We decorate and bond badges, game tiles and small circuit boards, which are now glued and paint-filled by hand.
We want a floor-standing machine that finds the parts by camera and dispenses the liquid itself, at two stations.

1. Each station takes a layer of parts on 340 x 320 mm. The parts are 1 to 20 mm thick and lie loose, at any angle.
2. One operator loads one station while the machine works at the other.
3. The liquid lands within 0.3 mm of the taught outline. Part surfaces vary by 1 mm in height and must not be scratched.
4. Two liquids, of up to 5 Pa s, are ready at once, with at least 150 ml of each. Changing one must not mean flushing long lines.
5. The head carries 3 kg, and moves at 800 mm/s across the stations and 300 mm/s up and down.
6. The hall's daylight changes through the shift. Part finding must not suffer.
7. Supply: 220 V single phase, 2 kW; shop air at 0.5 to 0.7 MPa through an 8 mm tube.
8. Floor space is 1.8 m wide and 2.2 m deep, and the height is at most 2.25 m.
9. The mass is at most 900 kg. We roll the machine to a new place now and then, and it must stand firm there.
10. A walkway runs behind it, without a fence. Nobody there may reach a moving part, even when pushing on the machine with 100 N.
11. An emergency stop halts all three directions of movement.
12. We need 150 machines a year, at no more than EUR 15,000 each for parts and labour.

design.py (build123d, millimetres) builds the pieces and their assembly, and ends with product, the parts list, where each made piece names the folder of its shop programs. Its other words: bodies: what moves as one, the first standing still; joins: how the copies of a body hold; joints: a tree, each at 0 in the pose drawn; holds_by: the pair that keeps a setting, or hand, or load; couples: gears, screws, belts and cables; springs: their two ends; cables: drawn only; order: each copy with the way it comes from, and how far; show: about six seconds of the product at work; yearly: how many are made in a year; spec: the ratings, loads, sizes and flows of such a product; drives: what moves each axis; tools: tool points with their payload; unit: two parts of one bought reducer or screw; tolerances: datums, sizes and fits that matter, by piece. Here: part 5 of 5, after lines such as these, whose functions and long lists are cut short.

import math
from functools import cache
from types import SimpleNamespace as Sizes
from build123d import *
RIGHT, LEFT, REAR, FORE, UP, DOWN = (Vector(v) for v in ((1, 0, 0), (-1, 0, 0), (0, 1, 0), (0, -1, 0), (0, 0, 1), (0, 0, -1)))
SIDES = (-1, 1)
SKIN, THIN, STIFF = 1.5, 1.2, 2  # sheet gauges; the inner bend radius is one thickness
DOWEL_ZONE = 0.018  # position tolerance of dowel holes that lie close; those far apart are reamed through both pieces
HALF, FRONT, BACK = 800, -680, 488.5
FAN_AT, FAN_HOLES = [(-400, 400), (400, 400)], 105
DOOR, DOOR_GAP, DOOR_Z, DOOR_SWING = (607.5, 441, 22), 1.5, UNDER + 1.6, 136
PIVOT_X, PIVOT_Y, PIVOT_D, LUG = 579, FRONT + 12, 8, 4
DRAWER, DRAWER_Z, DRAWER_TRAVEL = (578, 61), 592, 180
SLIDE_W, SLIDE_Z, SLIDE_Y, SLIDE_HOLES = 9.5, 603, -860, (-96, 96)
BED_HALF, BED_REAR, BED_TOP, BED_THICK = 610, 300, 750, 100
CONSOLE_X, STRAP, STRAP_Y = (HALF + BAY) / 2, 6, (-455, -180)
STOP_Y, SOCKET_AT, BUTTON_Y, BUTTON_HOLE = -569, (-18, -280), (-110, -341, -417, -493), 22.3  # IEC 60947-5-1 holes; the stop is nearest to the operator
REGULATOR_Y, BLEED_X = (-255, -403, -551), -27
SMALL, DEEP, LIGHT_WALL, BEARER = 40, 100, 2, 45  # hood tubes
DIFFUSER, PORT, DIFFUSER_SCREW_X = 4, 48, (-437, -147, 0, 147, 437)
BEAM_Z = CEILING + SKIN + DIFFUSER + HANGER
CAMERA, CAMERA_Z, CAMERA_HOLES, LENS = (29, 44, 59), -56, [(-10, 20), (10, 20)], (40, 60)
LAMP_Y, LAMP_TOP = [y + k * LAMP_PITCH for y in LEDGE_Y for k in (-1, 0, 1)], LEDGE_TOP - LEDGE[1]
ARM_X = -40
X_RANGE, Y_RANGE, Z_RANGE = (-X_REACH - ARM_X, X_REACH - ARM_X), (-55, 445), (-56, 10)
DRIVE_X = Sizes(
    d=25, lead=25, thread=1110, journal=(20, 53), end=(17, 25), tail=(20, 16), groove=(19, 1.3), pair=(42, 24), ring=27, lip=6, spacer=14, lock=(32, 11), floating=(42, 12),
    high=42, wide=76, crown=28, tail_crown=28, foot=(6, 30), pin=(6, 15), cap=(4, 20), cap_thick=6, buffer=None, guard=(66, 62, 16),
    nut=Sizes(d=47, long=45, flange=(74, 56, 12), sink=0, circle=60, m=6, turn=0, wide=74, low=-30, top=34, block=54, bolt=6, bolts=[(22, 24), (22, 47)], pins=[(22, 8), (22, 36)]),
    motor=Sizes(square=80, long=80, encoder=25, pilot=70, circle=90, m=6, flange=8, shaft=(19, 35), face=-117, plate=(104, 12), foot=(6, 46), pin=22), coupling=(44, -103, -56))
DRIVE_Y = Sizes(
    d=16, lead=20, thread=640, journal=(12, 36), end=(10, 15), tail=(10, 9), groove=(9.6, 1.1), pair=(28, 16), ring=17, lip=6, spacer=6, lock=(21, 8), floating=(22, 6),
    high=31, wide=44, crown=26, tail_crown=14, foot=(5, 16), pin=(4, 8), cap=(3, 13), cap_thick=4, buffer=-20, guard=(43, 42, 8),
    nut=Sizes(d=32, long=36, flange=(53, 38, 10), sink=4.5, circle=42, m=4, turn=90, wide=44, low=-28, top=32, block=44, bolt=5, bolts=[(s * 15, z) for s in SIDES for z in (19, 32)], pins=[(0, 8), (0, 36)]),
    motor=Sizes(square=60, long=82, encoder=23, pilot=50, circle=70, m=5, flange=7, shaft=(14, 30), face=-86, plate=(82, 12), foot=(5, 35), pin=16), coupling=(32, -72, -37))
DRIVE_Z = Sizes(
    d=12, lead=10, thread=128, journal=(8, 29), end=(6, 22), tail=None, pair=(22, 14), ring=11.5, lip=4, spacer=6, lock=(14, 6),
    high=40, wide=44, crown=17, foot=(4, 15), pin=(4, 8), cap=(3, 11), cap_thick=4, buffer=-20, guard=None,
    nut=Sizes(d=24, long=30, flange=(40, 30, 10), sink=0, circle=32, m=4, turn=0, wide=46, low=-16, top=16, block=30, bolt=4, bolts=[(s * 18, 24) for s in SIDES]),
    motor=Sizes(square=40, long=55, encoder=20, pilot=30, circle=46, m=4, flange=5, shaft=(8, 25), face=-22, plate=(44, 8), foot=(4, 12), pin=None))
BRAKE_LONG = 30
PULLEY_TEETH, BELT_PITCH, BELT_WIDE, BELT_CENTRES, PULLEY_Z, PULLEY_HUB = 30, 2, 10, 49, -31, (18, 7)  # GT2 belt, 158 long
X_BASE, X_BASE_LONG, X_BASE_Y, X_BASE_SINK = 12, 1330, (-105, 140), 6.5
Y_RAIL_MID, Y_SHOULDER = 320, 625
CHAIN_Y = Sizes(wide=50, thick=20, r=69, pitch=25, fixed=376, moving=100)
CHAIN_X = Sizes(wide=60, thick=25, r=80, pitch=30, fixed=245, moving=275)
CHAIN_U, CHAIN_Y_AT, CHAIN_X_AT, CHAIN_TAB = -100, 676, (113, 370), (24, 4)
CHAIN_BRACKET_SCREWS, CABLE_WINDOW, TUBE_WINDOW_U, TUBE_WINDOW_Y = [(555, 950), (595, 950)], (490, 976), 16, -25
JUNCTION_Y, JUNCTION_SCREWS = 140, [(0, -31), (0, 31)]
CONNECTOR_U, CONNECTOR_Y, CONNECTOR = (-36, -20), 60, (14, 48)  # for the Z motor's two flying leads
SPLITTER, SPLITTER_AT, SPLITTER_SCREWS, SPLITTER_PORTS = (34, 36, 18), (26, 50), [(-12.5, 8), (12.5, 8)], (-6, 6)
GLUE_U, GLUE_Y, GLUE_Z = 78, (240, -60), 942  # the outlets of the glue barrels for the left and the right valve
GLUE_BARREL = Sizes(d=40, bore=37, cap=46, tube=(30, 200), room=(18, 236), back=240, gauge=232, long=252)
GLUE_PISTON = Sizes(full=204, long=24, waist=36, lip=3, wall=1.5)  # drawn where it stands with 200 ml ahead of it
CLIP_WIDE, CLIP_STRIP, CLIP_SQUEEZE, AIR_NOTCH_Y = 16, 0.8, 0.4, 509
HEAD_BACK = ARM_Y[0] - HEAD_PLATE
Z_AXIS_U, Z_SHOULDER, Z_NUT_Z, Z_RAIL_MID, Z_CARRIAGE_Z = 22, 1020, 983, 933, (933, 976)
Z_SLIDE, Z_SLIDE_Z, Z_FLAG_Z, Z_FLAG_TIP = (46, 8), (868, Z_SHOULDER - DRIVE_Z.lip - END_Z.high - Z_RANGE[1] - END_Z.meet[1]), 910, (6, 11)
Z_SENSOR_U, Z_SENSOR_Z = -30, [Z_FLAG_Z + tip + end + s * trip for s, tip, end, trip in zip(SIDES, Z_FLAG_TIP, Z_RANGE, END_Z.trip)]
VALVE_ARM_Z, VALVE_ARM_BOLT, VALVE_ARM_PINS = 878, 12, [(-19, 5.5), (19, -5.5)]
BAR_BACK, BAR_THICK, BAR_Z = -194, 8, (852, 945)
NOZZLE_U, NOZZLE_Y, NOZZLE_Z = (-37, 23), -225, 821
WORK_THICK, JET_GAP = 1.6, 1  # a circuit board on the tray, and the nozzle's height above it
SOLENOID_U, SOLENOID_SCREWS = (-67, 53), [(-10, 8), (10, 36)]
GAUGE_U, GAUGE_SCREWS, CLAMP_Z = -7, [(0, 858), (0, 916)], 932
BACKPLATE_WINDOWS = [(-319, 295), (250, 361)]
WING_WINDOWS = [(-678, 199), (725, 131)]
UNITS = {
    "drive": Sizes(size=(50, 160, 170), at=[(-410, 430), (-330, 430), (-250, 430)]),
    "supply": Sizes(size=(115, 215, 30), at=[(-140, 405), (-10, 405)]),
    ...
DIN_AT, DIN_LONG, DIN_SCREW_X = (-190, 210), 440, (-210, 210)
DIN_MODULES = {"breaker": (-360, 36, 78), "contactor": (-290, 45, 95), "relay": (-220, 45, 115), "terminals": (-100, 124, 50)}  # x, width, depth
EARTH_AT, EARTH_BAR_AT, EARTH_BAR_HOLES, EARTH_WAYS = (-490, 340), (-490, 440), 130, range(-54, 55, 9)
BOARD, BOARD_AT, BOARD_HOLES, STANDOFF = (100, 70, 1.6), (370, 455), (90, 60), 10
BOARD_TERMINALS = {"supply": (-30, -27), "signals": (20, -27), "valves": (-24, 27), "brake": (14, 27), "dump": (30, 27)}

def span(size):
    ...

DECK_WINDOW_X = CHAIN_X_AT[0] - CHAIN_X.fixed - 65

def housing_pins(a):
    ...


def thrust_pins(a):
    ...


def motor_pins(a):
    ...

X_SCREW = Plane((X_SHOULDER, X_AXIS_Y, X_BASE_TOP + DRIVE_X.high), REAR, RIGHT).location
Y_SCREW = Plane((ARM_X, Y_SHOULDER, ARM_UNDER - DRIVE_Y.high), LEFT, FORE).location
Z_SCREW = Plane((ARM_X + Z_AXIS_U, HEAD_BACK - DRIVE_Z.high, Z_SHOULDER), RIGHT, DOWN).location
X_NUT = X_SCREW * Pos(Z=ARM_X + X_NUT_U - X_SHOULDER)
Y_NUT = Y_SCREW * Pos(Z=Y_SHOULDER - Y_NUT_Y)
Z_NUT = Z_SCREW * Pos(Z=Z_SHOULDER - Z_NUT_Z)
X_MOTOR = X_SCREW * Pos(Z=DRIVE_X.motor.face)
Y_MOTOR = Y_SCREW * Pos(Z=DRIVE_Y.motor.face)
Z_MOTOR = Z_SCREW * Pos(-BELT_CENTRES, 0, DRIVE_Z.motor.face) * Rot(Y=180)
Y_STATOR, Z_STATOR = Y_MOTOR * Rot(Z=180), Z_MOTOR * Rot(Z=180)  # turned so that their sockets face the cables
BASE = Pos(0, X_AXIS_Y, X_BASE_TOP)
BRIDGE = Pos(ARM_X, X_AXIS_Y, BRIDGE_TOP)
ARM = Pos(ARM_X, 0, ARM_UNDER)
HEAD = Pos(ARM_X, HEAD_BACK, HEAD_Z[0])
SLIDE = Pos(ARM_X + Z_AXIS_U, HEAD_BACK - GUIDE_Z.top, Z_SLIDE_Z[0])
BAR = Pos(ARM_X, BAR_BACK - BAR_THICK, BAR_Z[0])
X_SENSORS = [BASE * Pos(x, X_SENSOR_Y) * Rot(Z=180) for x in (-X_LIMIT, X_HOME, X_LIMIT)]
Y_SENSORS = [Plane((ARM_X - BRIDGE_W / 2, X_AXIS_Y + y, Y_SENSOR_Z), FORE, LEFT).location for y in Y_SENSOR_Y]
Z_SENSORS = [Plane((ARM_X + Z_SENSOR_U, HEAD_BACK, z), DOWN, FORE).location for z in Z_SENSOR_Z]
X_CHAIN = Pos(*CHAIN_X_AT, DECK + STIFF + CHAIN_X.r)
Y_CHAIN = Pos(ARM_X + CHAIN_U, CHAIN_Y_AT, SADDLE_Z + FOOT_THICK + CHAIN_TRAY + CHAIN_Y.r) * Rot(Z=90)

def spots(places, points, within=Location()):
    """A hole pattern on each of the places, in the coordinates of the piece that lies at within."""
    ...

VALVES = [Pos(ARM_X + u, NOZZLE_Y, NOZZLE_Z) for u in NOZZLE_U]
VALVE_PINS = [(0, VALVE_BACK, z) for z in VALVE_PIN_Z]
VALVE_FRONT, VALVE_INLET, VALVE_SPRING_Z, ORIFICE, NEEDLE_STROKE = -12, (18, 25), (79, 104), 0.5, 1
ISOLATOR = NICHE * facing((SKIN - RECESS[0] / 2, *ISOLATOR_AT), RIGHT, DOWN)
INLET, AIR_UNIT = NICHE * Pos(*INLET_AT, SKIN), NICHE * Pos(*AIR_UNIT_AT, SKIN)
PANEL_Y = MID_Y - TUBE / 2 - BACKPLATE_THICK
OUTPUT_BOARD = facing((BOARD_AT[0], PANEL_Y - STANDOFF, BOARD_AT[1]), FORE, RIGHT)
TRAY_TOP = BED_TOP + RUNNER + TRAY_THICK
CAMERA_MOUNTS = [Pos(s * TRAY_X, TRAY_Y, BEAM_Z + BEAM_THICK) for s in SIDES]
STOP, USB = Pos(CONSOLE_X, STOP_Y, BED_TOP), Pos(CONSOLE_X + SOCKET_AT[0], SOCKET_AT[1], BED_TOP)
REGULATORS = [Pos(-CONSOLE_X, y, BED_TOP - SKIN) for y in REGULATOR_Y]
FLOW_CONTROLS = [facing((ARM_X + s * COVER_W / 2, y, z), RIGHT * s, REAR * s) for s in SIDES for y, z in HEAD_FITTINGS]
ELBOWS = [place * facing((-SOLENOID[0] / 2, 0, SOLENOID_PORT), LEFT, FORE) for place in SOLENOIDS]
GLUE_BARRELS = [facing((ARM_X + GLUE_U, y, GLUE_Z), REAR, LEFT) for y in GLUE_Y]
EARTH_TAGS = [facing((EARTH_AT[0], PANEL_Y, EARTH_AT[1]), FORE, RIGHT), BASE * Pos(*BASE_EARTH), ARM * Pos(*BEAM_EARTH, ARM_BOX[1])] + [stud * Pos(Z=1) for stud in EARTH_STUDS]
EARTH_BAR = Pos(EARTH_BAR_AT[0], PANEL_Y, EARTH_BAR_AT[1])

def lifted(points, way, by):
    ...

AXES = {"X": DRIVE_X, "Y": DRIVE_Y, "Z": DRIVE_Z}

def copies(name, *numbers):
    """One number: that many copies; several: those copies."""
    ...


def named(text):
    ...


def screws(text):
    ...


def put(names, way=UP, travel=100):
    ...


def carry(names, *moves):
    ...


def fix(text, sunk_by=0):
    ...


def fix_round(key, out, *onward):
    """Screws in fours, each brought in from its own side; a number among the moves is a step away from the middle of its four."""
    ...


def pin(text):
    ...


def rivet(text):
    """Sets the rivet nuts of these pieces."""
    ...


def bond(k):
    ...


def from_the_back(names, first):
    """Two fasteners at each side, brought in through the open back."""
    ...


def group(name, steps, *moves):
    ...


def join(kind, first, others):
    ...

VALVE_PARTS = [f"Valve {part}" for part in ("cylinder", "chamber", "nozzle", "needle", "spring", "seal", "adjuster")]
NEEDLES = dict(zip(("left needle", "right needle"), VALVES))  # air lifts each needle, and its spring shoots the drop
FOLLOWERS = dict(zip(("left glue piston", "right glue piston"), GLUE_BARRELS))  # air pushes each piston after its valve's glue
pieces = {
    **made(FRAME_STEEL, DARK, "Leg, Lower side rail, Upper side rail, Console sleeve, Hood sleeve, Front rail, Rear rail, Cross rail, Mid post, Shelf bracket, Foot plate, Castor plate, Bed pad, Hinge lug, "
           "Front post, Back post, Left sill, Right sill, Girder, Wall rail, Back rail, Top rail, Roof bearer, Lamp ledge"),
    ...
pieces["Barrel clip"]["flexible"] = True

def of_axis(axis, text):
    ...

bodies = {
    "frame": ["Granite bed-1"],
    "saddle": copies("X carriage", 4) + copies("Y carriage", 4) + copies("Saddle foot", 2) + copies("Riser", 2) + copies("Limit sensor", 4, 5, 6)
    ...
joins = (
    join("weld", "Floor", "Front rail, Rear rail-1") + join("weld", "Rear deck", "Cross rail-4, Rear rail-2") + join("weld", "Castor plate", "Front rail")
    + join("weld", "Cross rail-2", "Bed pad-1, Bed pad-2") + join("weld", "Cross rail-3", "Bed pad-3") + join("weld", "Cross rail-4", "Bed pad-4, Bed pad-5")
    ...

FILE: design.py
for k, side in ((1, "Left"), (2, "Right")):
    joins += (
        join("weld", f"Leg-{k}", f"Lower side rail-{k}, Upper side rail-{k}, Front rail, {side} side panel") + join("weld", f"{side} corner post", f"Front rail, Cross rail-2, {side} side panel")
        + join("weld", f"Leg-{k + 2}", f"Lower side rail-{k}, Upper side rail-{k}, Rear rail-1, Foot plate-{k + 2}, {side} side panel")
        + join("weld", f"Lower side rail-{k}", f"Cross rail-1, Foot plate-{k}") + join("weld", f"Upper side rail-{k}", "Cross rail-2, Cross rail-3, Cross rail-4, Rear rail-2")
        + join("weld", "Front rail", f"Foot plate-{k}, Hinge lug-{k}") + join("weld", "Rear rail-1", f"Foot plate-{k + 2}")
        + [[f"Upper side rail-{k}", sleeve, "weld"] for kind in ("Console", "Hood") for sleeve in copies(f"{kind} sleeve", 2 * k - 1, 2 * k)]
        + join("weld", f"Mid post-{k}", "Cross rail-1, Cross rail-3") + join("weld", f"Hinge lug-{k + 2}", f"{side} corner post")
        + join("weld", f"Door stiffener-{k}", f"Door-{k}") + join("snap", f"Pull-{k}", f"Door-{k}")
        + join("weld", f"{side} console", f"Console strap-{2 * k - 1}, Console strap-{2 * k}")
        + join("weld", f"Front post-{k}", f"{side} sill, Girder-{k}, Wall rail-1, Wall rail-2, Wall") + join("weld", f"Back post-{k}", f"{side} sill, Girder-{k}, Back rail-1")
        + join("weld", f"Girder-{k}", f"Back rail-2, Top rail-1, Top rail-2, Lamp ledge-{k}, Lamp ledge-{k + 2}, Camera beam") + join("weld", f"Roof bearer-{k}", "Top rail-1, Top rail-2")
        + join("weld", f"Gusset-{k}", f"Wall, Canopy rim, Gusset cheek-{k}")
    )
for axis in "XY":
    joins += join("clamp", f"{axis} coupling", f"{axis} ball screw, {axis} motor rotor") + join("snap", f"{axis} circlip", f"{axis} ball screw")


def spindle_steps(axis, back):
    """The thrust end of a screw is built up from the back."""
    steps = put(of_axis(axis, "thrust bearing inner, thrust bearing outer"), back, 250) + put(f"{axis} bearing cap", back, 250) + fix(f"{axis} cap")
    return steps + put(f"{axis} spacer", back, 250) + put(f"{axis} lock nut", back, 250) + (put(f"{axis} coupling", back, 250) if AXES[axis].tail else [])


def motor_steps(axis, back, out):
    """Thrust block and motor plate stand on pins that are reamed in one setting, so that both shafts are in line."""
    steps = fix(f"{axis} thrust", 50) + put(f"{axis} motor plate", out) + fix(f"{axis} plate", 50) + put(of_axis(axis, "motor stator, motor rotor, encoder"), back, 150)
    return steps + fix(f"{axis} motor") + put(f"{axis} coupling guard", out) + fix(f"{axis} guard")

def tail_steps(axis, way, clear):
    """The nut and the tail block are tightened last, once they have settled on the screw."""
    nut = fix_round(f"{axis} nut", way * -250, 10, UP * clear, 150)
    return put(of_axis(axis, "tail bearing inner, tail bearing outer"), way, 150) + put(f"{axis} circlip", way, 150) + nut + fix(f"{axis} tail", 50)


def valve_steps(k, out):
    steps = put([f"{name}-{k}" for name in VALVE_PARTS]) + put(f"Blanking plug-{k}", -out)
    steps += group(f"solenoid {k}", put(f"Solenoid valve-{k}, Solenoid coil-{k}") + put(f"Port seal-{k}", -out), out * 60)
    return steps + fix(f"flange {k}", 2) + put(f"Air elbow-{k}, Elbow collet-{k}", out, 30)


base_steps = (
    put("Front rail, Cross rail-1, Rear rail-1") + put(copies("Lower side rail", 2)) + put(copies("Leg", 4)) + put(copies("Mid post", 2)) + rivet("Front rail, Mid post")
    + put(copies("Foot plate", 4) + named("Castor plate, Hinge lug-1, Hinge lug-2"), DOWN) + put("Floor", UP, 500) + put(copies("Upper side rail", 2))
    + put(copies("Console sleeve", 4) + copies("Hood sleeve", 4))
    + [step for k, pads in ((2, "Bed pad-1, Bed pad-2"), (3, "Bed pad-3"), (4, "Bed pad-4, Bed pad-5")) for step in group(f"bed rail {k}", put(f"Cross rail-{k}") + put(pads, DOWN), UP * 100)]
    + put("Rear rail-2") + put("Rear deck") + put(copies("Shelf bracket", 4), FORE)
    + rivet("Rear rail, Shelf bracket") + put("Earth stud-1", FORE)
    + put("Left corner post, Right corner post", FORE, 400) + put("Hinge lug-3, Hinge lug-4", FORE, 400)
    + group("left side", put("Left side panel") + put("Recess", RIGHT), LEFT * 200) + put("Right side panel", RIGHT)
    + put("Shelf top") + put("Shelf band", FORE, 400) + put("Shelf bottom", DOWN, 500)
    + put([c for part in ("top", "fork", "wheel") for c in copies(f"Castor {part}", 5)], DOWN) + fix_round("castors", DOWN * 14, 40, DOWN * 80)
    + [step for k in range(1, 5) for step in group(f"foot {k}", put(f"Levelling foot-{k}, Foot pad-{k}") + put(f"Foot nut-{k}"), DOWN * 130)]
)
backplate_steps = (
    put("Backplate") + put(named("DIN rail, Earth bar") + copies("Backplate edging", 2), FORE) + bond(1) + fix("DIN rail, earth, earth bar") + put(copies("Standoff", 4), FORE) + put("Output board", FORE) + fix("board")
    + put(copies("Servo drive", 3) + copies("Power supply", 2) + named("Motion controller, Computer, Mains filter"), FORE) + fix("units")
    + put("Breaker, Contactor, Safety relay, Terminal row", FORE, 200)
)
drawer_steps = (
    put("Drawer tray") + put("Drawer front", FORE) + put("Drawer slide inner-1", LEFT) + put("Drawer slide inner-2", RIGHT) + fix("inner slide left, inner slide right")
    + put("Pull-3, Pull end-5, Pull end-6", FORE) + put("Keyboard")
)
cabinet_steps = (
    bond(4) + put(["Deck edging-1"] + copies("Wing edging", 2) + copies("Levelling element", 5)) + put("Granite bed")
    + [step for names in (copies("Bed washer", 5), screws("bed")) for step in carry(names, DOWN * 200, RIGHT * 100, REAR * 1200)]
    + carry("Isolator knob", FORE * 30, LEFT * 100) + carry("Isolator contacts", REAR * 12, RIGHT * 200, REAR * 150)
    + put("Mains inlet", LEFT, 150) + group("air supply", put("Air unit") + put("Air inlet", REAR), LEFT * 150) + fix("air unit")
    + carry("Mains inlet back", RIGHT * 60, REAR * 260) + group("controls", backplate_steps, FORE * 900) + fix("backplate")
    + [step for k, s in enumerate(SIDES, 1) for step in carry(f"Switchgear guard-{k}", FORE * 21, LEFT * (200 * s), FORE * 30, DOWN * 50, FORE * 400)] + fix("guard feet") + carry(screws("guard tops"), DOWN * 60, FORE * 450)
    + put(copies("Magnetic catch", 2), FORE, 400) + carry(screws("catches"), UP * 30, FORE * 400)
    + put(copies("Drawer slide outer", 2), FORE, 300) + fix("outer slide left, outer slide right") + group("keyboard drawer", drawer_steps, FORE * 320)
    + put(copies("Hinge washer", 2), FORE, 400)
    + [step for k in (1, 2) for step in group(f"door {k}", put(f"Door-{k}") + put(f"Door stiffener-{k}, Earth stud-{k + 2}", REAR) + bond(k + 5) + put(f"Pull-{k}, Pull end-{2 * k - 1}, Pull end-{2 * k}", FORE), FORE * 400)]
    + put("Hinge pin-1, Hinge pin-2", DOWN) + put("Hinge pin-3, Hinge pin-4", UP, 20)
)
saddle_steps = (
    group("bridge", put("Saddle bridge") + pin("bridge") + put("Y nut housing") + fix("Y housing"), UP * 100) + fix("bridge, X housing")
    + group("left riser", put("Riser-1") + put("Y carriage-1, Y carriage-2") + fix("left carriages"), UP * 100)
    + group("right riser", put("Riser-2") + put("Y carriage-3, Y carriage-4") + fix("right carriages"), UP * 100) + fix("risers")
    + put(copies("Limit sensor", 4, 5, 6), LEFT) + fix("Y sensors")
)
beam_steps = (
    put("Beam") + pin("Y drive, head plate") + put(copies("Y rail", 2), DOWN) + fix("Y rails")
    + group("Y screw unit", put("Y thrust block") + put("Y buffer-1", FORE) + put("Y ball screw, Y ball nut", FORE) + spindle_steps("Y", REAR), DOWN * 100) + motor_steps("Y", REAR, DOWN)
)
head_steps = (
    put("End block", FORE) + fix("end block") + put("Head plate", FORE) + fix("head plate")
    + put("Z rail, Limit sensor-7, Limit sensor-8", FORE) + fix("Z rail, Z sensors") + put(copies("Z carriage", 2), UP, 200) + pin("Z drive")
    + group("slide", put("Z slide") + pin("valve arm") + put("Valve arm", FORE) + fix("valve arm") + pin("valve bar") + put("Z flag", LEFT) + fix("Z flag"), FORE * 100) + fix("Z slide")
    + group("Z screw unit", put("Z nut housing") + put("Z ball screw, Z ball nut", UP, 150) + fix("Z nut")
            + group("upper stop", put("Z thrust block") + put("Buffer-1", DOWN), UP * 100) + spindle_steps("Z", UP), FORE * 150) + fix("Z thrust, Z housing")
    + group("lower stop", put("Z stop") + put("Buffer-2, Buffer-3"), DOWN * 120) + fix("Z stop")
    + group("Z servo", put("Z motor plate") + put(of_axis("Z", "motor stator, motor rotor, brake, encoder"), DOWN) + fix("Z motor"), FORE * 150) + fix("Z plate")
    + group("belt drive", put("Screw pulley, Motor pulley") + [{"put": ["Z belt-1"], "in_place": "wound"}], UP * 60) + fix("screw pulley, motor pulley")  # the endless belt is looped over both pulleys
    + group("splash cover", put("Head cover") + put("Head front", FORE) + put("Belt guard", REAR, 120) + put("Fluid cock-1, Flow control-1", LEFT) + put("Fluid cock-2, Flow control-2", RIGHT)
            + carry("Bulkhead nut-4, Bulkhead nut-5", RIGHT * 20, REAR * 120) + carry("Bulkhead nut-6, Bulkhead nut-7", LEFT * 20, REAR * 120), UP * 260)
    + fix("head cover left, head cover right") + group("pinned bar", put("Valve bar") + pin("valves") + put(copies("Diamond pin", 2), FORE), FORE * 100) + fix("valve bar, mast") + put("Mast", UP, 160) + put("Tube rack") + fix("rack")
    + group("left valve", valve_steps(1, LEFT), FORE * 100) + group("right valve", valve_steps(2, RIGHT), FORE * 100) + fix("valves, solenoids")
    + put("Height sensor, Lead clamp", FORE) + fix("height sensor, lead clamp")
)
gantry_steps = (
    put("X base") + pin("X drive") + bond(2) + fix("base earth") + put(copies("X rail", 2)) + fix("X rails") + put(copies("X carriage", 4), RIGHT, 850)
    + put(copies("Saddle foot", 2)) + fix("saddle feet") + pin("front foot, rear foot")
    + group("X screw unit", put("X nut housing") + pin("X housing") + put("X ball screw, X ball nut", LEFT, DRIVE_X.thread) + put("X thrust block", LEFT, 250) + spindle_steps("X", LEFT), UP * 100)
    + motor_steps("X", LEFT, UP) + saddle_steps + put("X tail block", RIGHT, 150) + tail_steps("X", RIGHT, 20) + put("Front screw cover, Rear screw cover", RIGHT, X_BASE_LONG) + fix("screw covers")
    + put(copies("X stop", 2) + copies("Limit sensor", 3), UP, 160) + fix("X stops", 30) + fix("X sensors")
    + put("X buffer-1", RIGHT, 20) + put("X buffer-2", LEFT, 20) + put("X flag", REAR) + fix("X flag") + put("Chain tray", REAR) + fix("chain tray")
    + group("beam", beam_steps, REAR * 520) + group("Y tail", put("Y tail block") + put("Y buffer-2", REAR), FORE * 150) + tail_steps("Y", FORE, -20) + head_steps
    + put(named("Junction box, Air splitter") + copies("Lead connector", 2)) + bond(3) + fix("junctions, splitter, beam earth")
    + put(copies("Y flag", 2) + ["Chain bracket-1"], UP, 230) + fix("Y flags, chain bracket") + put("Y chain run, Y chain loop", LEFT, 150) + fix("Y chain foot, Y chain head")
    + carry(copies("Chain nut", 3, 4), DOWN * 15, LEFT * 100) + group("edged cover", put("Arm cover") + put("Side edging, Air edging", DOWN) + put("Top edging", FORE), UP * 200)
    + fix("cover left, cover right") + put(copies("Barrel clip", 4), RIGHT) + fix("barrel clips", 40) + put(copies("Glue barrel", 2) + copies("Glue piston", 2), RIGHT)
)
hood_steps = (
    put(copies("Front post", 2) + copies("Back post", 2)) + put("Left sill, Right sill", DOWN) + put(copies("Girder", 2))
    + put(copies("Wall rail", 2), FORE, 900) + put(copies("Back rail", 2), REAR) + put(copies("Top rail", 2) + copies("Lamp ledge", 4), UP, 150) + put(copies("Roof bearer", 2))
    + rivet("Front post, Back post, Girder, Wall rail, Back rail, Roof bearer")
    + put("Camera beam", DOWN, 1300) + put("Wall", FORE, 900) + put("Canopy rim", FORE, 900) + put("Fascia", FORE, 250)
    + put(copies("Gusset cheek", 2), DOWN, 1200) + put(copies("Gusset", 2), DOWN, 1200)
    + put("Earth stud-2", RIGHT) + bond(5)
)
left_console_steps = (
    put("Left console") + put("Console strap-1, Console strap-2", DOWN) + put("Regulator plate") + put(copies("Regulator", 3), DOWN, 140) + put(copies("Regulator nut", 3))
    + put(copies("Regulator knob", 3) + copies("Bleed valve", 3)) + put(copies("Bulkhead nut", 3), DOWN, 120)
)
right_console_steps = (
    put("Right console") + put("Console strap-3, Console strap-4", DOWN) + put(named("Emergency stop collar, Emergency stop head, USB socket") + copies("Push button", 4))
    + put(named("Emergency stop contacts, USB socket back") + copies("Button contacts", 4), DOWN, 120)
)
tail_guard_steps = put(copies("Tail guard pan", 2)) + rivet("Tail guard pan") + put("Tail guard pane", REAR, 500) + fix("pane back, pane left, pane right")
order = (
    base_steps + cabinet_steps + put("X chain run, X chain loop", UP, 200) + fix("X chain foot") + carry(copies("Chain nut", 2), DOWN * 120, REAR * 300) + put("Apron") + rivet("Apron")
    + group("gantry", gantry_steps, UP * 200) + fix("X base", 100) + fix("X chain head")
    + put(copies("Tray runner", 4), FORE, 800) + put(copies("Tray", 2), FORE, 800) + fix("trays") + put(copies("Tray fence", 2), FORE, 800) + fix("fences")
    + group("hood", hood_steps, UP * 500) + from_the_back(copies("Hood washer", 4), UP * 320) + from_the_back(screws("hood"), UP * 320) + from_the_back(copies("Hood nut", 4), DOWN * 25) + fix("apron")
    + group("display", put("Monitor, Monitor screen") + put("Monitor strap", REAR) + fix("monitor"), REAR * 100, UP * 50, REAR * 450) + carry(screws("monitor strap"), REAR * 30, UP * 60, REAR * 450)
    + carry(copies("Light bar", len(LAMP_Y)), DOWN * 50, REAR * 1250) + fix("lights", 160) + put(copies("Ceiling hanger", len(DIFFUSER_SCREW_X)), DOWN, 150) + put("Ceiling", REAR, 1450) + fix("ceiling")
    + [step for k in (1, 2) for step in group(f"camera {k}", put(f"Camera mount-{k}") + put(f"Camera-{k}", LEFT) + fix(f"camera {k}") + put(f"Lens-{k}", DOWN), UP * 220)] + fix("camera mounts")
    + put("Hood side-1", LEFT) + put("Hood side-2", RIGHT) + fix("left side, right side") + put("Back panel", REAR, 400) + fix("back panel")
    + group("roof", put("Roof") + put(copies("Roof corner", 2)), UP * 100) + fix("roof")
    + group("air console", left_console_steps, UP * 20, FORE * 1100) + group("button console", right_console_steps, UP * 20, FORE * 1100)
    + from_the_back(screws("consoles"), DOWN * 80) + group("fan panel", put("Rear panel") + put(copies("Fan", 2) + copies("Fan impeller", 2), FORE) + fix("fans"), REAR * 100) + fix("rear panel")
    + group("tail guard", tail_guard_steps, REAR * 500) + fix("tail guard")
)

# Supply rails
#   220 V, 16 A: mains inlet, isolator, 30 mA breaker, filter, terminal row; from there both 24 V supplies, the computer and the monitor, each with its earth core.
#   220 V, 18 A, switched: contactor to the three servo drives (17 A peak each).
#   Earth: inlet to the earth bar; from there a wire each to the backplate, filter, terminal row, three drives, base frame, hood, X base, beam and both doors.
#   24 V, 8 A (Power supply-1): motion controller with all sensors, safety relay and fans; through the safety relay, the drives' STO inputs, the contactor's coil and the output board.
#   24 V, 8 A (Power supply-2): six light bars, 5 A, dimmed in pairs by the controller's light channels.
# Drivers and inputs
#   X, Y and Z motors (15, 9 and 4 A peak) and their encoders: Servo drive-1, -2 and -3, a power cable with its earth core and an encoder cable each; Y and Z through both chains.
#   The Z motor's flying leads plug in on the beam, under the arm cover.
#   Z brake, both solenoids and the air dump valve: the output board's four channels. The brake's cores run in the Z power cable, the solenoids' in the valve cable.
#   Servo drive-3's own brake contact switches the brake's channel, so that the brake is off only while the motor holds; the controller switches the other three.
#   Limit sensors and push buttons: controller inputs; height sensor: its analogue input. The head's sensor cable brings 24 V and 0 V from the controller.
#   Cameras, monitor and USB socket: computer.
#   Emergency stop (category 1): two channels to the safety relay. Its instant contacts halt the controller and work each drive's quick-stop input, which brakes X in 14 mm and 0.04 s.
#   The Z drive sets its brake as soon as it stands, while it still has torque.
#   After 0.1 s the relay's delayed contacts open both STO channels of every drive, the contactor and the board's supply, so that the brake stays set, the valves shut and the air is dumped.
#   The rearmost button resets the relay, through the contactor's mirror contact: a welded contactor prevents a restart.
# Air and glue
#   The rear regulator feeds both jet valves through an 8 mm tube and the splitter on the beam; the other two press on the pistons of the glue barrels. No glue enters the cabinet or the chains.
# Cables and hoses are drawn as single runs; they are tied into looms, and to the combs at the chains' ends
RUBBER, SIGNAL, HOSE, EARTH = "black rubber", "grey plastic", "#dfe6ea plastic", "green plastic"
LOOM_Y = PANEL_Y - 215  # the plane in front of the backplate in which its wiring runs


def route(body, d, *corners):
    """Points along straight runs, with room for a bend at each corner."""
    r, path, points = 3 * d + 1, [Vector(c) for c in corners], []
    for k, (a, b) in enumerate(zip(path, path[1:])):
        way = (b - a).normalized()
        start, end = a + way * (r * (k > 0)), b - way * (r * (k < len(path) - 2))
        points += [[body, p, way] for p in ([start, end] if (end - start).dot(way) > 1 else [start if k == 0 else end])]
    return points


def cable(d, finish, *runs):
    return {"d": d, "finish": finish, "through": [point for run in runs for point in run]}


def fixed(d, finish, *corners):
    return cable(d, finish, route("frame", d, *corners))


def port(name, k, side, dx=0):
    """The upper (1) or lower (-1) terminal of a unit on the backplate."""
    (_, high, deep), (x, z) = UNITS[name].size, UNITS[name].at[k]
    return Vector(x + dx, PANEL_Y - deep - 10, z + side * (high / 2 - 16))


def clamp_of(name, side, dx=0):
    x, _, deep = DIN_MODULES[name]
    return Vector(x + dx, PANEL_Y - deep + 20, DIN_AT[1] + 32 * side)


def loom(p, layer=0):
    return Vector(p.X, LOOM_Y - 7 * layer, p.Z)


def patch(a, b, d, layer, finish=None):
    return fixed(d, finish or (RUBBER if d > 4 else SIGNAL), a, loom(a, layer), loom(b, layer), b)


def behind(p, window, dx, y, layer):
    """From a terminal through a window of the backplate, as far as y."""
    x, z = BACKPLATE_WINDOWS[window]
    return [p, loom(p, layer), loom(Vector(x + dx, 0, z), layer), Vector(x + dx, y, z)]


def through_x_chain(start, lane, d, lift=0):
    y, (x, _, z), r = CHAIN_X_AT[1] + lane, X_CHAIN.position, CHAIN_X.r - CHAIN_X.thick / 2 - lift
    window = DECK_WINDOW_X + lift - max(d - 5, 0)  # a thick one begins its bend below the deck
    rise = route("frame", d, *start, (window, y, start[-1].Z), (window, y, z - r), (x - CHAIN_X.fixed, y, z - r))
    return rise + [["saddle", (x, y, z - r), RIGHT], ["saddle", (x + r, y, z), UP]], [(x, y, z + r), (ARM_X - 180 - lane, y, z + r)]


def through_chains(start, lane, d, *onward, lift=0, level=CABLE_WINDOW[1]):
    """Through both chains in its lane, and in at the arm cover's notch."""
    loop, top = through_x_chain(start, lane, d, -lift)
    (x, y, z), r, window = Y_CHAIN.position + RIGHT * lane, CHAIN_Y.r - CHAIN_Y.thick / 2 - lift, CABLE_WINDOW[0] + lane - lift
    across = route("saddle", d, *top, (top[-1][0], 245 - lane, z - r), (x, 245 - lane, z - r), (x, y - CHAIN_Y.fixed, z - r))
    arm = route("arm", d, (x, y, z + r), (x, window + 35, z + r), (x, window, level), (onward[0][0], window, level), *onward)
    return loop + across + [["arm", (x, y, z - r), REAR], ["arm", (x, y + r, z), UP]] + arm


def from_panel(p, lane, layer, aside=0):
    return behind(p, 0, 3 * lane - 11 + aside, CHAIN_X_AT[1] + lane, layer)


def on_arm(u, y, z=CABLE_WINDOW[1]):
    return (ARM_X + u, y, z)


def socket(place, a, encoder, brake=0):
    m = a.motor
    return (place * Pos(0, m.square / 2 + 10, -m.long - brake - m.encoder / 2 if encoder else 13 - m.long)).position


def tube_port(k, way):
    """The rear (1) or front (-1) port of a flow control on the head."""
    return ["arm", (FLOW_CONTROLS[k] * Pos(Z=17)).position + REAR * (22 * way), FORE]


def sensor_tail(place, dx=0):
    return (place * Pos(dx, 0, 8)).position


def up_the_hood(p, k, z):
    run = behind(p, 1, 20 * k - 90, RIGHT_RISER_Y + 8 * (k - 2), k + 1)
    return [*run, Vector(RIGHT_RISER_X, run[-1].Y, run[-1].Z), Vector(RIGHT_RISER_X, run[-1].Y, z)]


def from_console(y, z, p, layer):
    return [(CONSOLE_X, y, z), (560, y, z), (500, LOOM_Y - 7 * layer, z), (p.X, LOOM_Y - 7 * layer, z), loom(p, layer), p]


INLET_BACK, ISOLATOR_SIDE, AIR_BACK = (INLET * Pos(Z=-30)).position, (ISOLATOR * Pos(20, 0, -32)).position, (AIR_UNIT * Pos(Z=-12)).position
BOARD_PORTS = {name: (OUTPUT_BOARD * Pos(*at, BOARD[2] + 3)).position for name, at in BOARD_TERMINALS.items()}
CONTACTS_Z, REGULATOR_Z = BED_TOP - 47, BED_TOP - SKIN - 55
LOW_Z, HIGH_Z = CABLE_WINDOW[1] - 5, CABLE_WINDOW[1] + 4.5  # two more layers in the arm cover's notch
(LEFT_RISER_X, LEFT_RISER_Y), (RIGHT_RISER_X, RIGHT_RISER_Y) = WING_WINDOWS
cables = [
    fixed(8, RUBBER, INLET_BACK, INLET_BACK + RIGHT * 40, (INLET_BACK.X + 40, ISOLATOR_SIDE.Y, ISOLATOR_SIDE.Z - 10), ISOLATOR_SIDE + DOWN * 10),
    fixed(8, RUBBER, *behind(clamp_of("breaker", -1), 0, -89, ISOLATOR_SIDE.Y, 0), (-600, ISOLATOR_SIDE.Y, ISOLATOR_SIDE.Z + 10), ISOLATOR_SIDE + UP * 10),
    patch(clamp_of("breaker", 1), port("filter", 0, 1), 8, 0),
    patch(port("filter", 0, -1), clamp_of("terminals", -1, -50), 8, 2),
    patch(clamp_of("terminals", -1, -35), clamp_of("contactor", -1, -10), 8, 0),
    *(patch(clamp_of("contactor", 1, 14 * k - 14), port("drive", k, 1, -10), 7, 0) for k in range(3)),
    *(patch(clamp_of("terminals", 1, 20 * k - 50), port("supply", k, -1, -30), 6, 0) for k in range(2)),
    patch(clamp_of("terminals", -1, 0), port("computer", 0, -1, -90), 6, 0),
    patch(port("supply", 0, -1, 30), clamp_of("terminals", 1, 20), 5, 0),
    patch(port("supply", 0, 1), port("controller", 0, 1, -65), 4, 0),
    patch(port("supply", 1, 1), port("controller", 0, 1, -55), 5, 1),
    patch(clamp_of("terminals", -1, 20), clamp_of("relay", -1, 10), 4, 1),
    patch(clamp_of("relay", -1, -5), clamp_of("contactor", -1, 12), 4, 3),
    patch(clamp_of("relay", -1, -15), clamp_of("contactor", -1, 19), 3, 1),  # mirror contact
    *(patch(clamp_of("relay", 1, 5 * k - 19), port("drive", k, 1, 2), 4, 7 + k) for k in range(3)),  # quick stop and both STO channels
    patch(clamp_of("relay", 1, 17), port("controller", 0, -1, 20), 3, 4),  # stop input
    patch(clamp_of("relay", 1, 10), BOARD_PORTS["supply"], 4, 2),
    patch(port("controller", 0, 1, 65), BOARD_PORTS["signals"], 4, 0),
    patch(BOARD_PORTS["brake"], port("drive", 2, -1), 3, 13),
    patch(port("drive", 2, 1, -4), BOARD_PORTS["signals"] + RIGHT * 5, 3, 13),
    patch(port("computer", 0, 1, -100), port("controller", 0, -1, 0), 4, 0),
    *(patch(port("controller", 0, 1, 12 * k - 35), port("drive", k, 1, 10), 4, 2 + k) for k in range(3)),
    fixed(5, SIGNAL, (CONSOLE_X, STOP_Y, CONTACTS_Z), *from_console(STOP_Y, 570, clamp_of("relay", 1, -2), 6)),
    # The reset's cable passes in front of the cross rail below it
    fixed(4, SIGNAL, (CONSOLE_X, BUTTON_Y[0], CONTACTS_Z), (CONSOLE_X, BUTTON_Y[0], 675), (CONSOLE_X, -230, 675), *from_console(-230, 562, clamp_of("relay", 1, 4), 1)),
    *(fixed(4, SIGNAL, (CONSOLE_X, y, CONTACTS_Z), *from_console(y, 562 - 6 * k, port("controller", 0, 1, 10 + 10 * k), 1 + k)) for k, y in enumerate(BUTTON_Y[1:], 1)),
    fixed(4, SIGNAL, USB.position + DOWN * 30, USB.position + DOWN * 220, *from_console(SOCKET_AT[1], BED_TOP - 220, port("computer", 0, -1, 100), 8)[1:]),
    *(fixed(4, SIGNAL, *behind(clamp_of("terminals", -1, 40 + 10 * k), 0, 81 + 8 * k, 420, 4 + k), (x, 420, BACKPLATE_WINDOWS[0][1]), (x, BACK - 12, BACKPLATE_WINDOWS[0][1]), (x, BACK - 12, z - 60))
      for k, (x, z) in enumerate(FAN_AT)),  # two cores each
    fixed(3, SIGNAL, *behind(BOARD_PORTS["dump"], 1, 60, AIR_BACK.Y, 3), (-600, AIR_BACK.Y, AIR_BACK.Z - 6), AIR_BACK + DOWN * 6),
]
for k, d in enumerate((7, 5)):  # X motor and encoder
    y = LEFT_RISER_Y + 10 * k - 15
    plug, run = socket(X_MOTOR, DRIVE_X, k), behind(port("drive", 0, -1, 20 * k - 10), 0, -81 + 7 * k, y, 1 + k)
    cables.append(fixed(d, RUBBER, *run, (LEFT_RISER_X, y, run[-1].Z), (LEFT_RISER_X, y, 885), (plug.X, plug.Y, 885), plug))
for k, place in enumerate(X_SENSORS):
    tail, run = sensor_tail(place), behind(port("controller", 0, -1, 8 * k - 65), 0, 65 + 4 * k, 337, 14 + k)
    x, y = DECK_WINDOW_X + 4 * (k - 1), 308 + 4 * k
    cables.append(fixed(3, SIGNAL, *run, (x, 337, run[-1].Z), (x, 337, 675), (x, y, 675), (tail.X, y, 675), (tail.X, y, tail.Z), tail))
for k, (lane, d) in enumerate(((-18.5, 6), (-12.5, 5))):  # Y motor and encoder
    plug = socket(Y_STATOR, DRIVE_Y, k)
    cables.append(cable(d, RUBBER, through_chains(from_panel(port("drive", 1, -1, 20 * k - 10), lane, 3 + k), lane, d, on_arm(7 * k - 3, plug.Y), plug + RIGHT * (7 * k - 3))))
Z_PLUG_U, Z_PLUG_Y = Z_AXIS_U - BELT_CENTRES, HEAD_BACK - 15
for k, (lane, d, lift) in enumerate(((-6.5, 6, 0), (-0.5, 5, -2))):  # Z motor with its brake, and encoder: a cable to each connector, and a flying lead from there
    u, z = Z_PLUG_U + 6 * k - 2, socket(Z_STATOR, DRIVE_Z, k, BRAKE_LONG).Z + (6 if k else -9)
    front, rear = (on_arm(CONNECTOR_U[k], CONNECTOR_Y + y) for y in span(CONNECTOR[1]))
    cables += [
        cable(d, RUBBER, through_chains(from_panel(port("drive", 2, -1, 20 * k - 10), lane, 5 + k), lane, d, rear, lift=lift)),
        cable(d - 1, RUBBER, route("arm", d - 1, front, on_arm(CONNECTOR_U[k], 10), on_arm(u, -50, 973.5), on_arm(u, Z_PLUG_Y, 973.5), on_arm(u, Z_PLUG_Y, z))),
    ]
loop, top = through_x_chain(from_panel(port("controller", 0, -1, -35), 24, 12), 24, 4)
tails = [sensor_tail(place) for place in Y_SENSORS]
cables += [
    cable(4, SIGNAL, loop, route("saddle", 4, *top, (top[-1][0], tails[2].Y, 822), (tails[2].X, tails[2].Y, 822), tails[2])),
    *(cable(2, SIGNAL, route("saddle", 2, a + REAR * 4, a + REAR * 4 + DOWN * 15, b + FORE * 4 + DOWN * 15, b + FORE * 4)) for a, b in zip(tails, tails[1:])),
    # The valve cable and the sensor cable end in the junction box, which serves the Z sensors and, by a free loop, the height sensor and solenoids
    cable(4, RUBBER, through_chains(from_panel(BOARD_PORTS["valves"], 5, 7), 5, 4, on_arm(-5, JUNCTION_Y + 25, HIGH_Z), lift=2.5, level=HIGH_Z)),
    cable(5, RUBBER, through_chains(from_panel(port("controller", 0, -1, -25), 5, 10, 6), 5, 5, on_arm(5, JUNCTION_Y + 25, LOW_Z), lift=-2.5, level=LOW_Z)),
    cable(4, SIGNAL, route("arm", 4, on_arm(2, JUNCTION_Y - 25), on_arm(2, TUBE_WINDOW_Y), on_arm(2, TUBE_WINDOW_Y, 1005)),
          [["arm", on_arm(56, -100, 1086), (0.5, -1, 0)], ["head", on_arm(62, -212, 1035), (-1, -0.3, -0.3)], ["head", on_arm(-4, -212, 995), DOWN],
           ["head", on_arm(GAUGE_U, BAR_BACK - BAR_THICK - 2, 948), DOWN], ["head", on_arm(GAUGE_U, BAR_BACK - BAR_THICK - 2, 924), DOWN]]),
    *(cable(1.6, RUBBER, route("head", 1.6, on_arm(GAUGE_U + (5 - du) * s, -204, 924), on_arm(GAUGE_U + (5 - du) * s, -204, 975 + du), on_arm(u + du * s, -215, 975 + du), on_arm(u + du * s, -215, 953)))
      for s, u in zip(SIDES, SOLENOID_U) for du in SIDES),
    cable(2, SIGNAL, route("arm", 2, on_arm(-8, JUNCTION_Y - 25), on_arm(-8, 40), on_arm(-18, -40, 983), on_arm(-18, -95, 983), on_arm(-45, -95, 983), on_arm(-45, -98, Z_SENSOR_Z[1]), sensor_tail(Z_SENSORS[1]))),
    cable(2, SIGNAL, route("arm", 2, sensor_tail(Z_SENSORS[1], 4), sensor_tail(Z_SENSORS[1], 4) + LEFT * 11, sensor_tail(Z_SENSORS[0]) + LEFT * 11, sensor_tail(Z_SENSORS[0]))),
]
for k, (p, z) in enumerate(((port("computer", 0, 1, -60), 1260), (clamp_of("terminals", 1, 0), 1240))):  # monitor: video and supply
    run = up_the_hood(p, k, z)
    cables.append(fixed(6, RUBBER, *run, (120, run[-1].Y, z), (120, SKIN + SMALL, z)))
for k, mount in enumerate(CAMERA_MOUNTS):
    run, plug = up_the_hood(port("computer", 0, 1, 20 * k), k + 2, BEAM_Z + 8 * k), mount.position + UP * (CAMERA_Z + CAMERA[2] + 4)
    cables.append(fixed(5, SIGNAL, *run, (plug.X, run[-1].Y, run[-1].Z), (plug.X, -60, plug.Z + 28), plug + UP * 28, plug))
run = up_the_hood(port("controller", 0, -1, 40), 4, LAMP_TOP + 25)
cables += [
    fixed(6, RUBBER, *run, (705, LAMP_Y[-1] + 6, LAMP_TOP + 25), (705, LAMP_Y[-1] + 6, LAMP_TOP)),
    *(fixed(6, RUBBER, (705, a + 6, LAMP_TOP), (705, a + 6, LAMP_TOP + 25), (705, b - 6, LAMP_TOP + 25), (705, b - 6, LAMP_TOP)) for a, b in zip(LAMP_Y, LAMP_Y[1:])),
    # Air: from the filter to the three regulators
    *(fixed(d, HOSE, AIR_BACK + REAR * dy, (x, AIR_BACK.Y + dy, AIR_BACK.Z), (x, AIR_BACK.Y + dy, z), (x, y + 10, z), (-CONSOLE_X, y + 10, z), (-CONSOLE_X, y + 10, REGULATOR_Z))
      for y, (d, dy, x, z) in zip(REGULATOR_Y, ((8, -4, -645, 570), (4, 3, -660, 560), (4, 7, -654, 560)))),
    *(fixed(4, HOSE, *spots(place, [(BLEED_X, 0, -13), (BLEED_X, 0, -40), (-14, 0, -40)])) for place in REGULATORS),  # each gauge port to its bleed valve
]
WAYS = spots(EARTH_BAR, [(0, -7, z) for z in EARTH_WAYS])
TO_BACKPLATE, TO_BASE, TO_BEAM, TO_FRAME, TO_HOOD, *TO_DOORS = spots(EARTH_TAGS, [(0, -12, 1)])


def round_the_left(p, y, z):
    """From the earth bar round the backplate's edge, and up through the deck's left wing."""
    return [p, p + FORE * 30, (-566, p.Y - 30, p.Z), (-566, y, p.Z), (-566, y, 548), (LEFT_RISER_X, y, 548), (LEFT_RISER_X, y, z)]


cables += [
    fixed(4, EARTH, INLET_BACK + DOWN * 8, (-560, INLET_BACK.Y, INLET_BACK.Z - 8), (-560, WAYS[1].Y - 30, INLET_BACK.Z - 8), (-560, WAYS[1].Y - 30, WAYS[1].Z), WAYS[1] + FORE * 30, WAYS[1]),
    fixed(3, EARTH, WAYS[0], WAYS[0] + FORE * 30, (TO_BACKPLATE.X, WAYS[0].Y - 30, TO_BACKPLATE.Z), TO_BACKPLATE),
    patch(WAYS[2], port("filter", 0, 1, -12), 4, 1, EARTH),
    patch(WAYS[3], clamp_of("terminals", 1, 50), 4, 11, EARTH),
    *(patch(WAYS[9 + k], port("drive", k, 1, -15), 4, 10 + k, EARTH) for k in range(3)),
    patch(WAYS[12], TO_FRAME, 3, 0, EARTH),
    fixed(3, EARTH, *round_the_left(WAYS[7], LEFT_RISER_Y + 15, TO_HOOD.Z), (LEFT_RISER_X, TO_HOOD.Y, TO_HOOD.Z), TO_HOOD),
    fixed(3, EARTH, *round_the_left(WAYS[8], LEFT_RISER_Y + 7, TO_BASE.Z + 25), TO_BASE + UP * 25, TO_BASE),
    cable(3, EARTH, through_chains(from_panel(WAYS[6], -0.5, 9, 7), -0.5, 3, (TO_BEAM.X, TO_BEAM.Y, HIGH_Z), TO_BEAM, lift=2.5, level=HIGH_Z)),
    *(cable(3, EARTH, route("frame", 3, p, (p.X, -560, p.Z), (p.X, -560, 160), (s * 735, -560, 160), (s * 735, -615, 160), (s * 540, -615, 160), (s * 540, -615, 350)),  # past the guard's edge
            [["frame", (s * 545, -632, 375), FORE], [door, tag + Vector(-5 * s, 28, 25), DOWN], [door, tag, FORE]])
      for s, p, door, tag in zip(SIDES, WAYS[4:], ("left door", "right door"), TO_DOORS)),
]
BARREL_INLETS = spots(GLUE_BARRELS, [(0, 0, GLUE_BARREL.long)])
AIR_LINES = [  # from each regulator: diameter, lane, lift, level in the cabinet, and its way on the arm
    (8, 12, 0, 542, [on_arm(SPLITTER_AT[0], SPLITTER_AT[1] + SPLITTER[1] / 2)]),
    (4, 19, -2.5, 530, [on_arm(GLUE_U, AIR_NOTCH_Y + 2.5, GLUE_Z), BARREL_INLETS[0]]),
    (4, 19, 2.5, 522, [on_arm(60, BARREL_INLETS[1].Y + 27), BARREL_INLETS[1] + REAR * 27, BARREL_INLETS[1]]),
]
for y, (d, lane, lift, z, onward) in zip(REGULATOR_Y, AIR_LINES):
    start = [Vector(-CONSOLE_X, y - 10, REGULATOR_Z), Vector(-CONSOLE_X, y - 10, z), Vector(-CONSOLE_X, CHAIN_X_AT[1] + lane, z)]
    cables.append(cable(d, HOSE, through_chains(start, lane, d, *onward, lift=lift)))
cables += [  # glue: from each barrel to its cock, outside the cover, so that the hose is changed without tools
    cable(4, HOSE, route("arm", 4, GLUE_BARRELS[0].position, on_arm(GLUE_U, GLUE_Y[0] - 18, GLUE_Z), on_arm(GLUE_U, GLUE_Y[0] - 18, 988), on_arm(58, 170, 988), on_arm(58, 0, 988)),
          [["arm", on_arm(30, -52, 1040), (-0.7, -0.2, 1)], ["arm", on_arm(-30, -55, 1082), (-1, -0.4, 0)], ["arm", on_arm(-69, -95, 1055), (0, -0.6, -1)], tube_port(0, 1)]),
    cable(4, HOSE, [["arm", GLUE_BARRELS[1].position, FORE], ["arm", on_arm(88, -98, 985), UP], tube_port(2, 1)]),
]
GLUE_LOOPS = [  # each hangs in a bow, with slack for the whole Z stroke
    [["arm", on_arm(-45, -225, 1050), (1, -0.3, 0)], ["head", on_arm(0, -250, 985), (0, -0.3, -1)]],
    [["arm", on_arm(100, -222, 1034), (1, -0.3, -0.2)], ["head", on_arm(118, -238, 990), (-0.3, -0.2, -1)], ["head", on_arm(48, -264, 935), (-1, -0.3, -1)]],
]

for k, s in enumerate(SIDES):  # air from the splitter to each flow control; then the free loops to the valve: glue, and air
    inlet, u = VALVES[k].position + Vector(0, -VALVE_INLET[0], VALVE_INLET[1]), SPLITTER_AT[0] + SPLITTER_PORTS[k]
    cables += [
        cable(4, HOSE, route("arm", 4, on_arm(u, SPLITTER_AT[1] - SPLITTER[1] / 2), on_arm(u, TUBE_WINDOW_Y), on_arm(u, TUBE_WINDOW_Y, 1005)),
              [["arm", on_arm(70 * s, -50, 1062), (s, -0.3, 0)], ["arm", on_arm(122 * s, -85, 1008), DOWN], tube_port(2 * k + 1, 1)]),
        cable(4, HOSE, [tube_port(2 * k, -1), *GLUE_LOOPS[k], ["head", inlet + Vector(0, -30, 28), DOWN], ["head", inlet, REAR]]),
        cable(4, HOSE, [tube_port(2 * k + 1, -1), ["arm", on_arm(80 * s, -208, 988), (0.4 * s, -0.2, 1)], ["arm", on_arm(102 * s, -212, 1005), (s, 0, 0)],
                        ["head", on_arm(120 * s, -214, 975), (-0.2 * s, 0, -1)], ["head", (ELBOWS[k] * Pos(0, 42, 12)).position, DOWN]]),
    ]


def thrust(a, torque):
    """What a motor's torque gives at the nut of its ball screw, in newtons."""
    return round(2 * math.pi * 0.88 * torque / (a.lead / 1000))


def dowel_holes(*sets):
    """Each set is the mouths of some holes, and the way they go in."""
    return {"general": "ISO 2768-mK", "features": [{"at": p, "size": "H7", "position": DOWEL_ZONE} for points, way in sets for p in lifted(points, way, 2)]}


BEAM_PINS = spots(Y_SCREW, thrust_pins(DRIVE_Y), ARM) + spots(Y_MOTOR, motor_pins(DRIVE_Y), ARM)
tolerances = {
    "X base": dowel_holes((spots(X_SCREW, thrust_pins(DRIVE_X), BASE) + spots(X_MOTOR, motor_pins(DRIVE_X), BASE), DOWN)),
    **{f"{axis} thrust block": dowel_holes((thrust_pins(a), REAR)) for axis, a in AXES.items()},
    **{f"{axis} motor plate": dowel_holes((motor_pins(AXES[axis]), REAR)) for axis in "XY"},
    **{f"{axis} nut housing": dowel_holes((housing_pins(AXES[axis]), FORE)) for axis in "XY"},
    "Saddle bridge": dowel_holes((spots(Y_NUT, housing_pins(DRIVE_Y), BRIDGE), DOWN), (spots(X_NUT, housing_pins(DRIVE_X), BRIDGE), UP)),
    "Beam": {**dowel_holes((BEAM_PINS, UP)), "datums": [(0, Y_SHOULDER, 0), *lifted(BEAM_PINS[::2], UP, 2)]},
    "Head plate": dowel_holes((spots(Z_SCREW, thrust_pins(DRIVE_Z), HEAD), REAR)),
    "Z slide": dowel_holes(([(x, -Z_SLIDE[1], VALVE_ARM_Z - Z_SLIDE_Z[0] + z) for x, z in VALVE_ARM_PINS], REAR)),
    "Valve arm": dowel_holes(*(([(x, y, z) for x, z in VALVE_ARM_PINS], way) for y, way in ((0, REAR), (SLIDE.position.Y - Z_SLIDE[1] - BAR_BACK, FORE)))),
    "Valve bar": dowel_holes((spots(VALVES, VALVE_PINS, BAR) + [(Z_AXIS_U + x, 0, VALVE_ARM_Z - BAR_Z[0] + z) for x, z in VALVE_ARM_PINS], REAR)),
    "together": [["Saddle foot", "Saddle bridge"], ["Riser", "Saddle bridge"], ["Head plate", "Beam"]],  # squared, reamed through the first into the second, and kept as a set
}

JET_Z = TRAY_TOP + WORK_THICK + JET_GAP - NOZZLE_Z
product = {
    "name": "Dual-station vision glue dispenser",
    "yearly": 150,
    "pieces": pieces,
    "bodies": bodies,
    "joins": joins,
    "tolerances": tolerances,
    # Castors, fans, buttons, knobs and levelling feet move as sold, but are drawn fixed
    "joints": [
        {"name": "X", "type": "slide", "on": "frame", "moves": "saddle", "at": X_NUT.position, "axis": RIGHT, "range": X_RANGE},
        {"name": "Y", "type": "slide", "on": "saddle", "moves": "arm", "at": Y_NUT.position, "axis": FORE, "range": Y_RANGE},
        {"name": "Z", "type": "slide", "on": "arm", "moves": "head", "at": Z_NUT.position, "axis": UP, "range": Z_RANGE},
        {"name": "X screw", "type": "hinge", "on": "frame", "moves": "X spindle", "at": X_SCREW.position, "axis": RIGHT},
        {"name": "Y screw", "type": "hinge", "on": "arm", "moves": "Y spindle", "at": Y_SCREW.position, "axis": FORE},
        {"name": "Z screw", "type": "hinge", "on": "arm", "moves": "Z spindle", "at": Z_SCREW.position, "axis": UP},
        {"name": "Z motor", "type": "hinge", "on": "arm", "moves": "Z rotor", "at": Z_MOTOR.position, "axis": UP},
        *({"name": needle, "type": "slide", "on": "head", "moves": needle, "at": valve.position, "axis": UP, "range": [0, NEEDLE_STROKE], "holds_by": "load"} for needle, valve in NEEDLES.items()),
        *({"name": piston, "type": "slide", "on": "arm", "moves": piston, "at": barrel.position + REAR * GLUE_PISTON.full, "axis": FORE, "range": [0, GLUE_PISTON.full - GLUE_BARREL.room[0]], "holds_by": "load"}
          for piston, barrel in FOLLOWERS.items()),
        # A magnet holds each door shut, and a detent in its slides the drawer; once open they are held by hand
        {"name": "left door", "type": "hinge", "on": "frame", "moves": "left door", "at": [-PIVOT_X, PIVOT_Y, DOOR_Z], "axis": DOWN, "range": [0, DOOR_SWING], "holds_by": "hand"},
        {"name": "right door", "type": "hinge", "on": "frame", "moves": "right door", "at": [PIVOT_X, PIVOT_Y, DOOR_Z], "axis": UP, "range": [0, DOOR_SWING], "holds_by": "hand"},
        {"name": "drawer", "type": "slide", "on": "frame", "moves": "drawer", "at": [0, SLIDE_Y, SLIDE_Z], "axis": FORE, "range": [0, DRAWER_TRAVEL]},
    ],
    "couples": [
        {"follows": "X screw", "drive": "X", "ratio": -360 / DRIVE_X.lead, "between": ["X ball screw-1", "X ball nut-1"], "unit": True},
        {"follows": "Y screw", "drive": "Y", "ratio": 360 / DRIVE_Y.lead, "between": ["Y ball screw-1", "Y ball nut-1"], "unit": True},
        {"follows": "Z screw", "drive": "Z", "ratio": -360 / DRIVE_Z.lead, "between": ["Z ball screw-1", "Z ball nut-1"], "unit": True},
        {"follows": "Z motor", "drive": "Z screw", "between": ["Motor pulley-1", "Screw pulley-1"], "belt": "Z belt-1"},
    ],
    "drives": [
        {"joint": axis, "by": of_axis(axis, "motor stator, motor rotor"), "rated": thrust(AXES[axis], torque), "peak": thrust(AXES[axis], 3 * torque), "speed": speed, "brake": axis == "Z"}
        for axis, torque, speed in (("X", 2.4, 800), ("Y", 1.27, 800), ("Z", 0.32, 300))
    ],
    "springs": [
        {"copy": f"Valve spring-{k}", "from": [needle, valve.position + UP * VALVE_SPRING_Z[0]], "to": ["head", valve.position + UP * VALVE_SPRING_Z[1]]}
        for k, (needle, valve) in enumerate(NEEDLES.items(), 1)
    ],
    "tools": [{"on": "Valve nozzle-1", "at": VALVES[0].position, "payload_kg": 3}],
    "cables": cables,
    "order": order,
    "show": [
        {"light": True, "seconds": 0.4},
        {"move": {"X": -330, "Y": 380}, "seconds": 0.8},
        {"move": {"Z": JET_Z, "left needle": NEEDLE_STROKE}, "seconds": 0.3},
        {"move": {"X": -80}, "seconds": 0.5},
        {"move": {"Y": 90}, "seconds": 0.5},
        {"move": {"X": -330}, "seconds": 0.5},
        {"move": {"Z": 0, "left needle": 0}, "seconds": 0.3},
        {"move": {"X": 420, "Y": 90}, "seconds": 1.1},
        {"move": {"Z": JET_Z, "right needle": NEEDLE_STROKE}, "seconds": 0.3},
        {"move": {"X": 170, "Y": 380}, "seconds": 0.6},
        {"move": {"Z": 0, "right needle": 0}, "seconds": 0.3},
        {"move": {"X": 0, "Y": 0}, "seconds": 0.7},
    ],
    "spec": {
        "grams": 710000,
        "volts": 220,
        "watts": 2000,
        "flows": [
            {"of": "glue", "bar": 4, "in": valve.position + Vector(0, 1 - VALVE_INLET[0], VALVE_INLET[1]), "out": valve.position + UP, "open": {needle: NEEDLE_STROKE}, "shut": {needle: 0}, "bore": ORIFICE}
            for needle, valve in NEEDLES.items()
        ],
    },
}
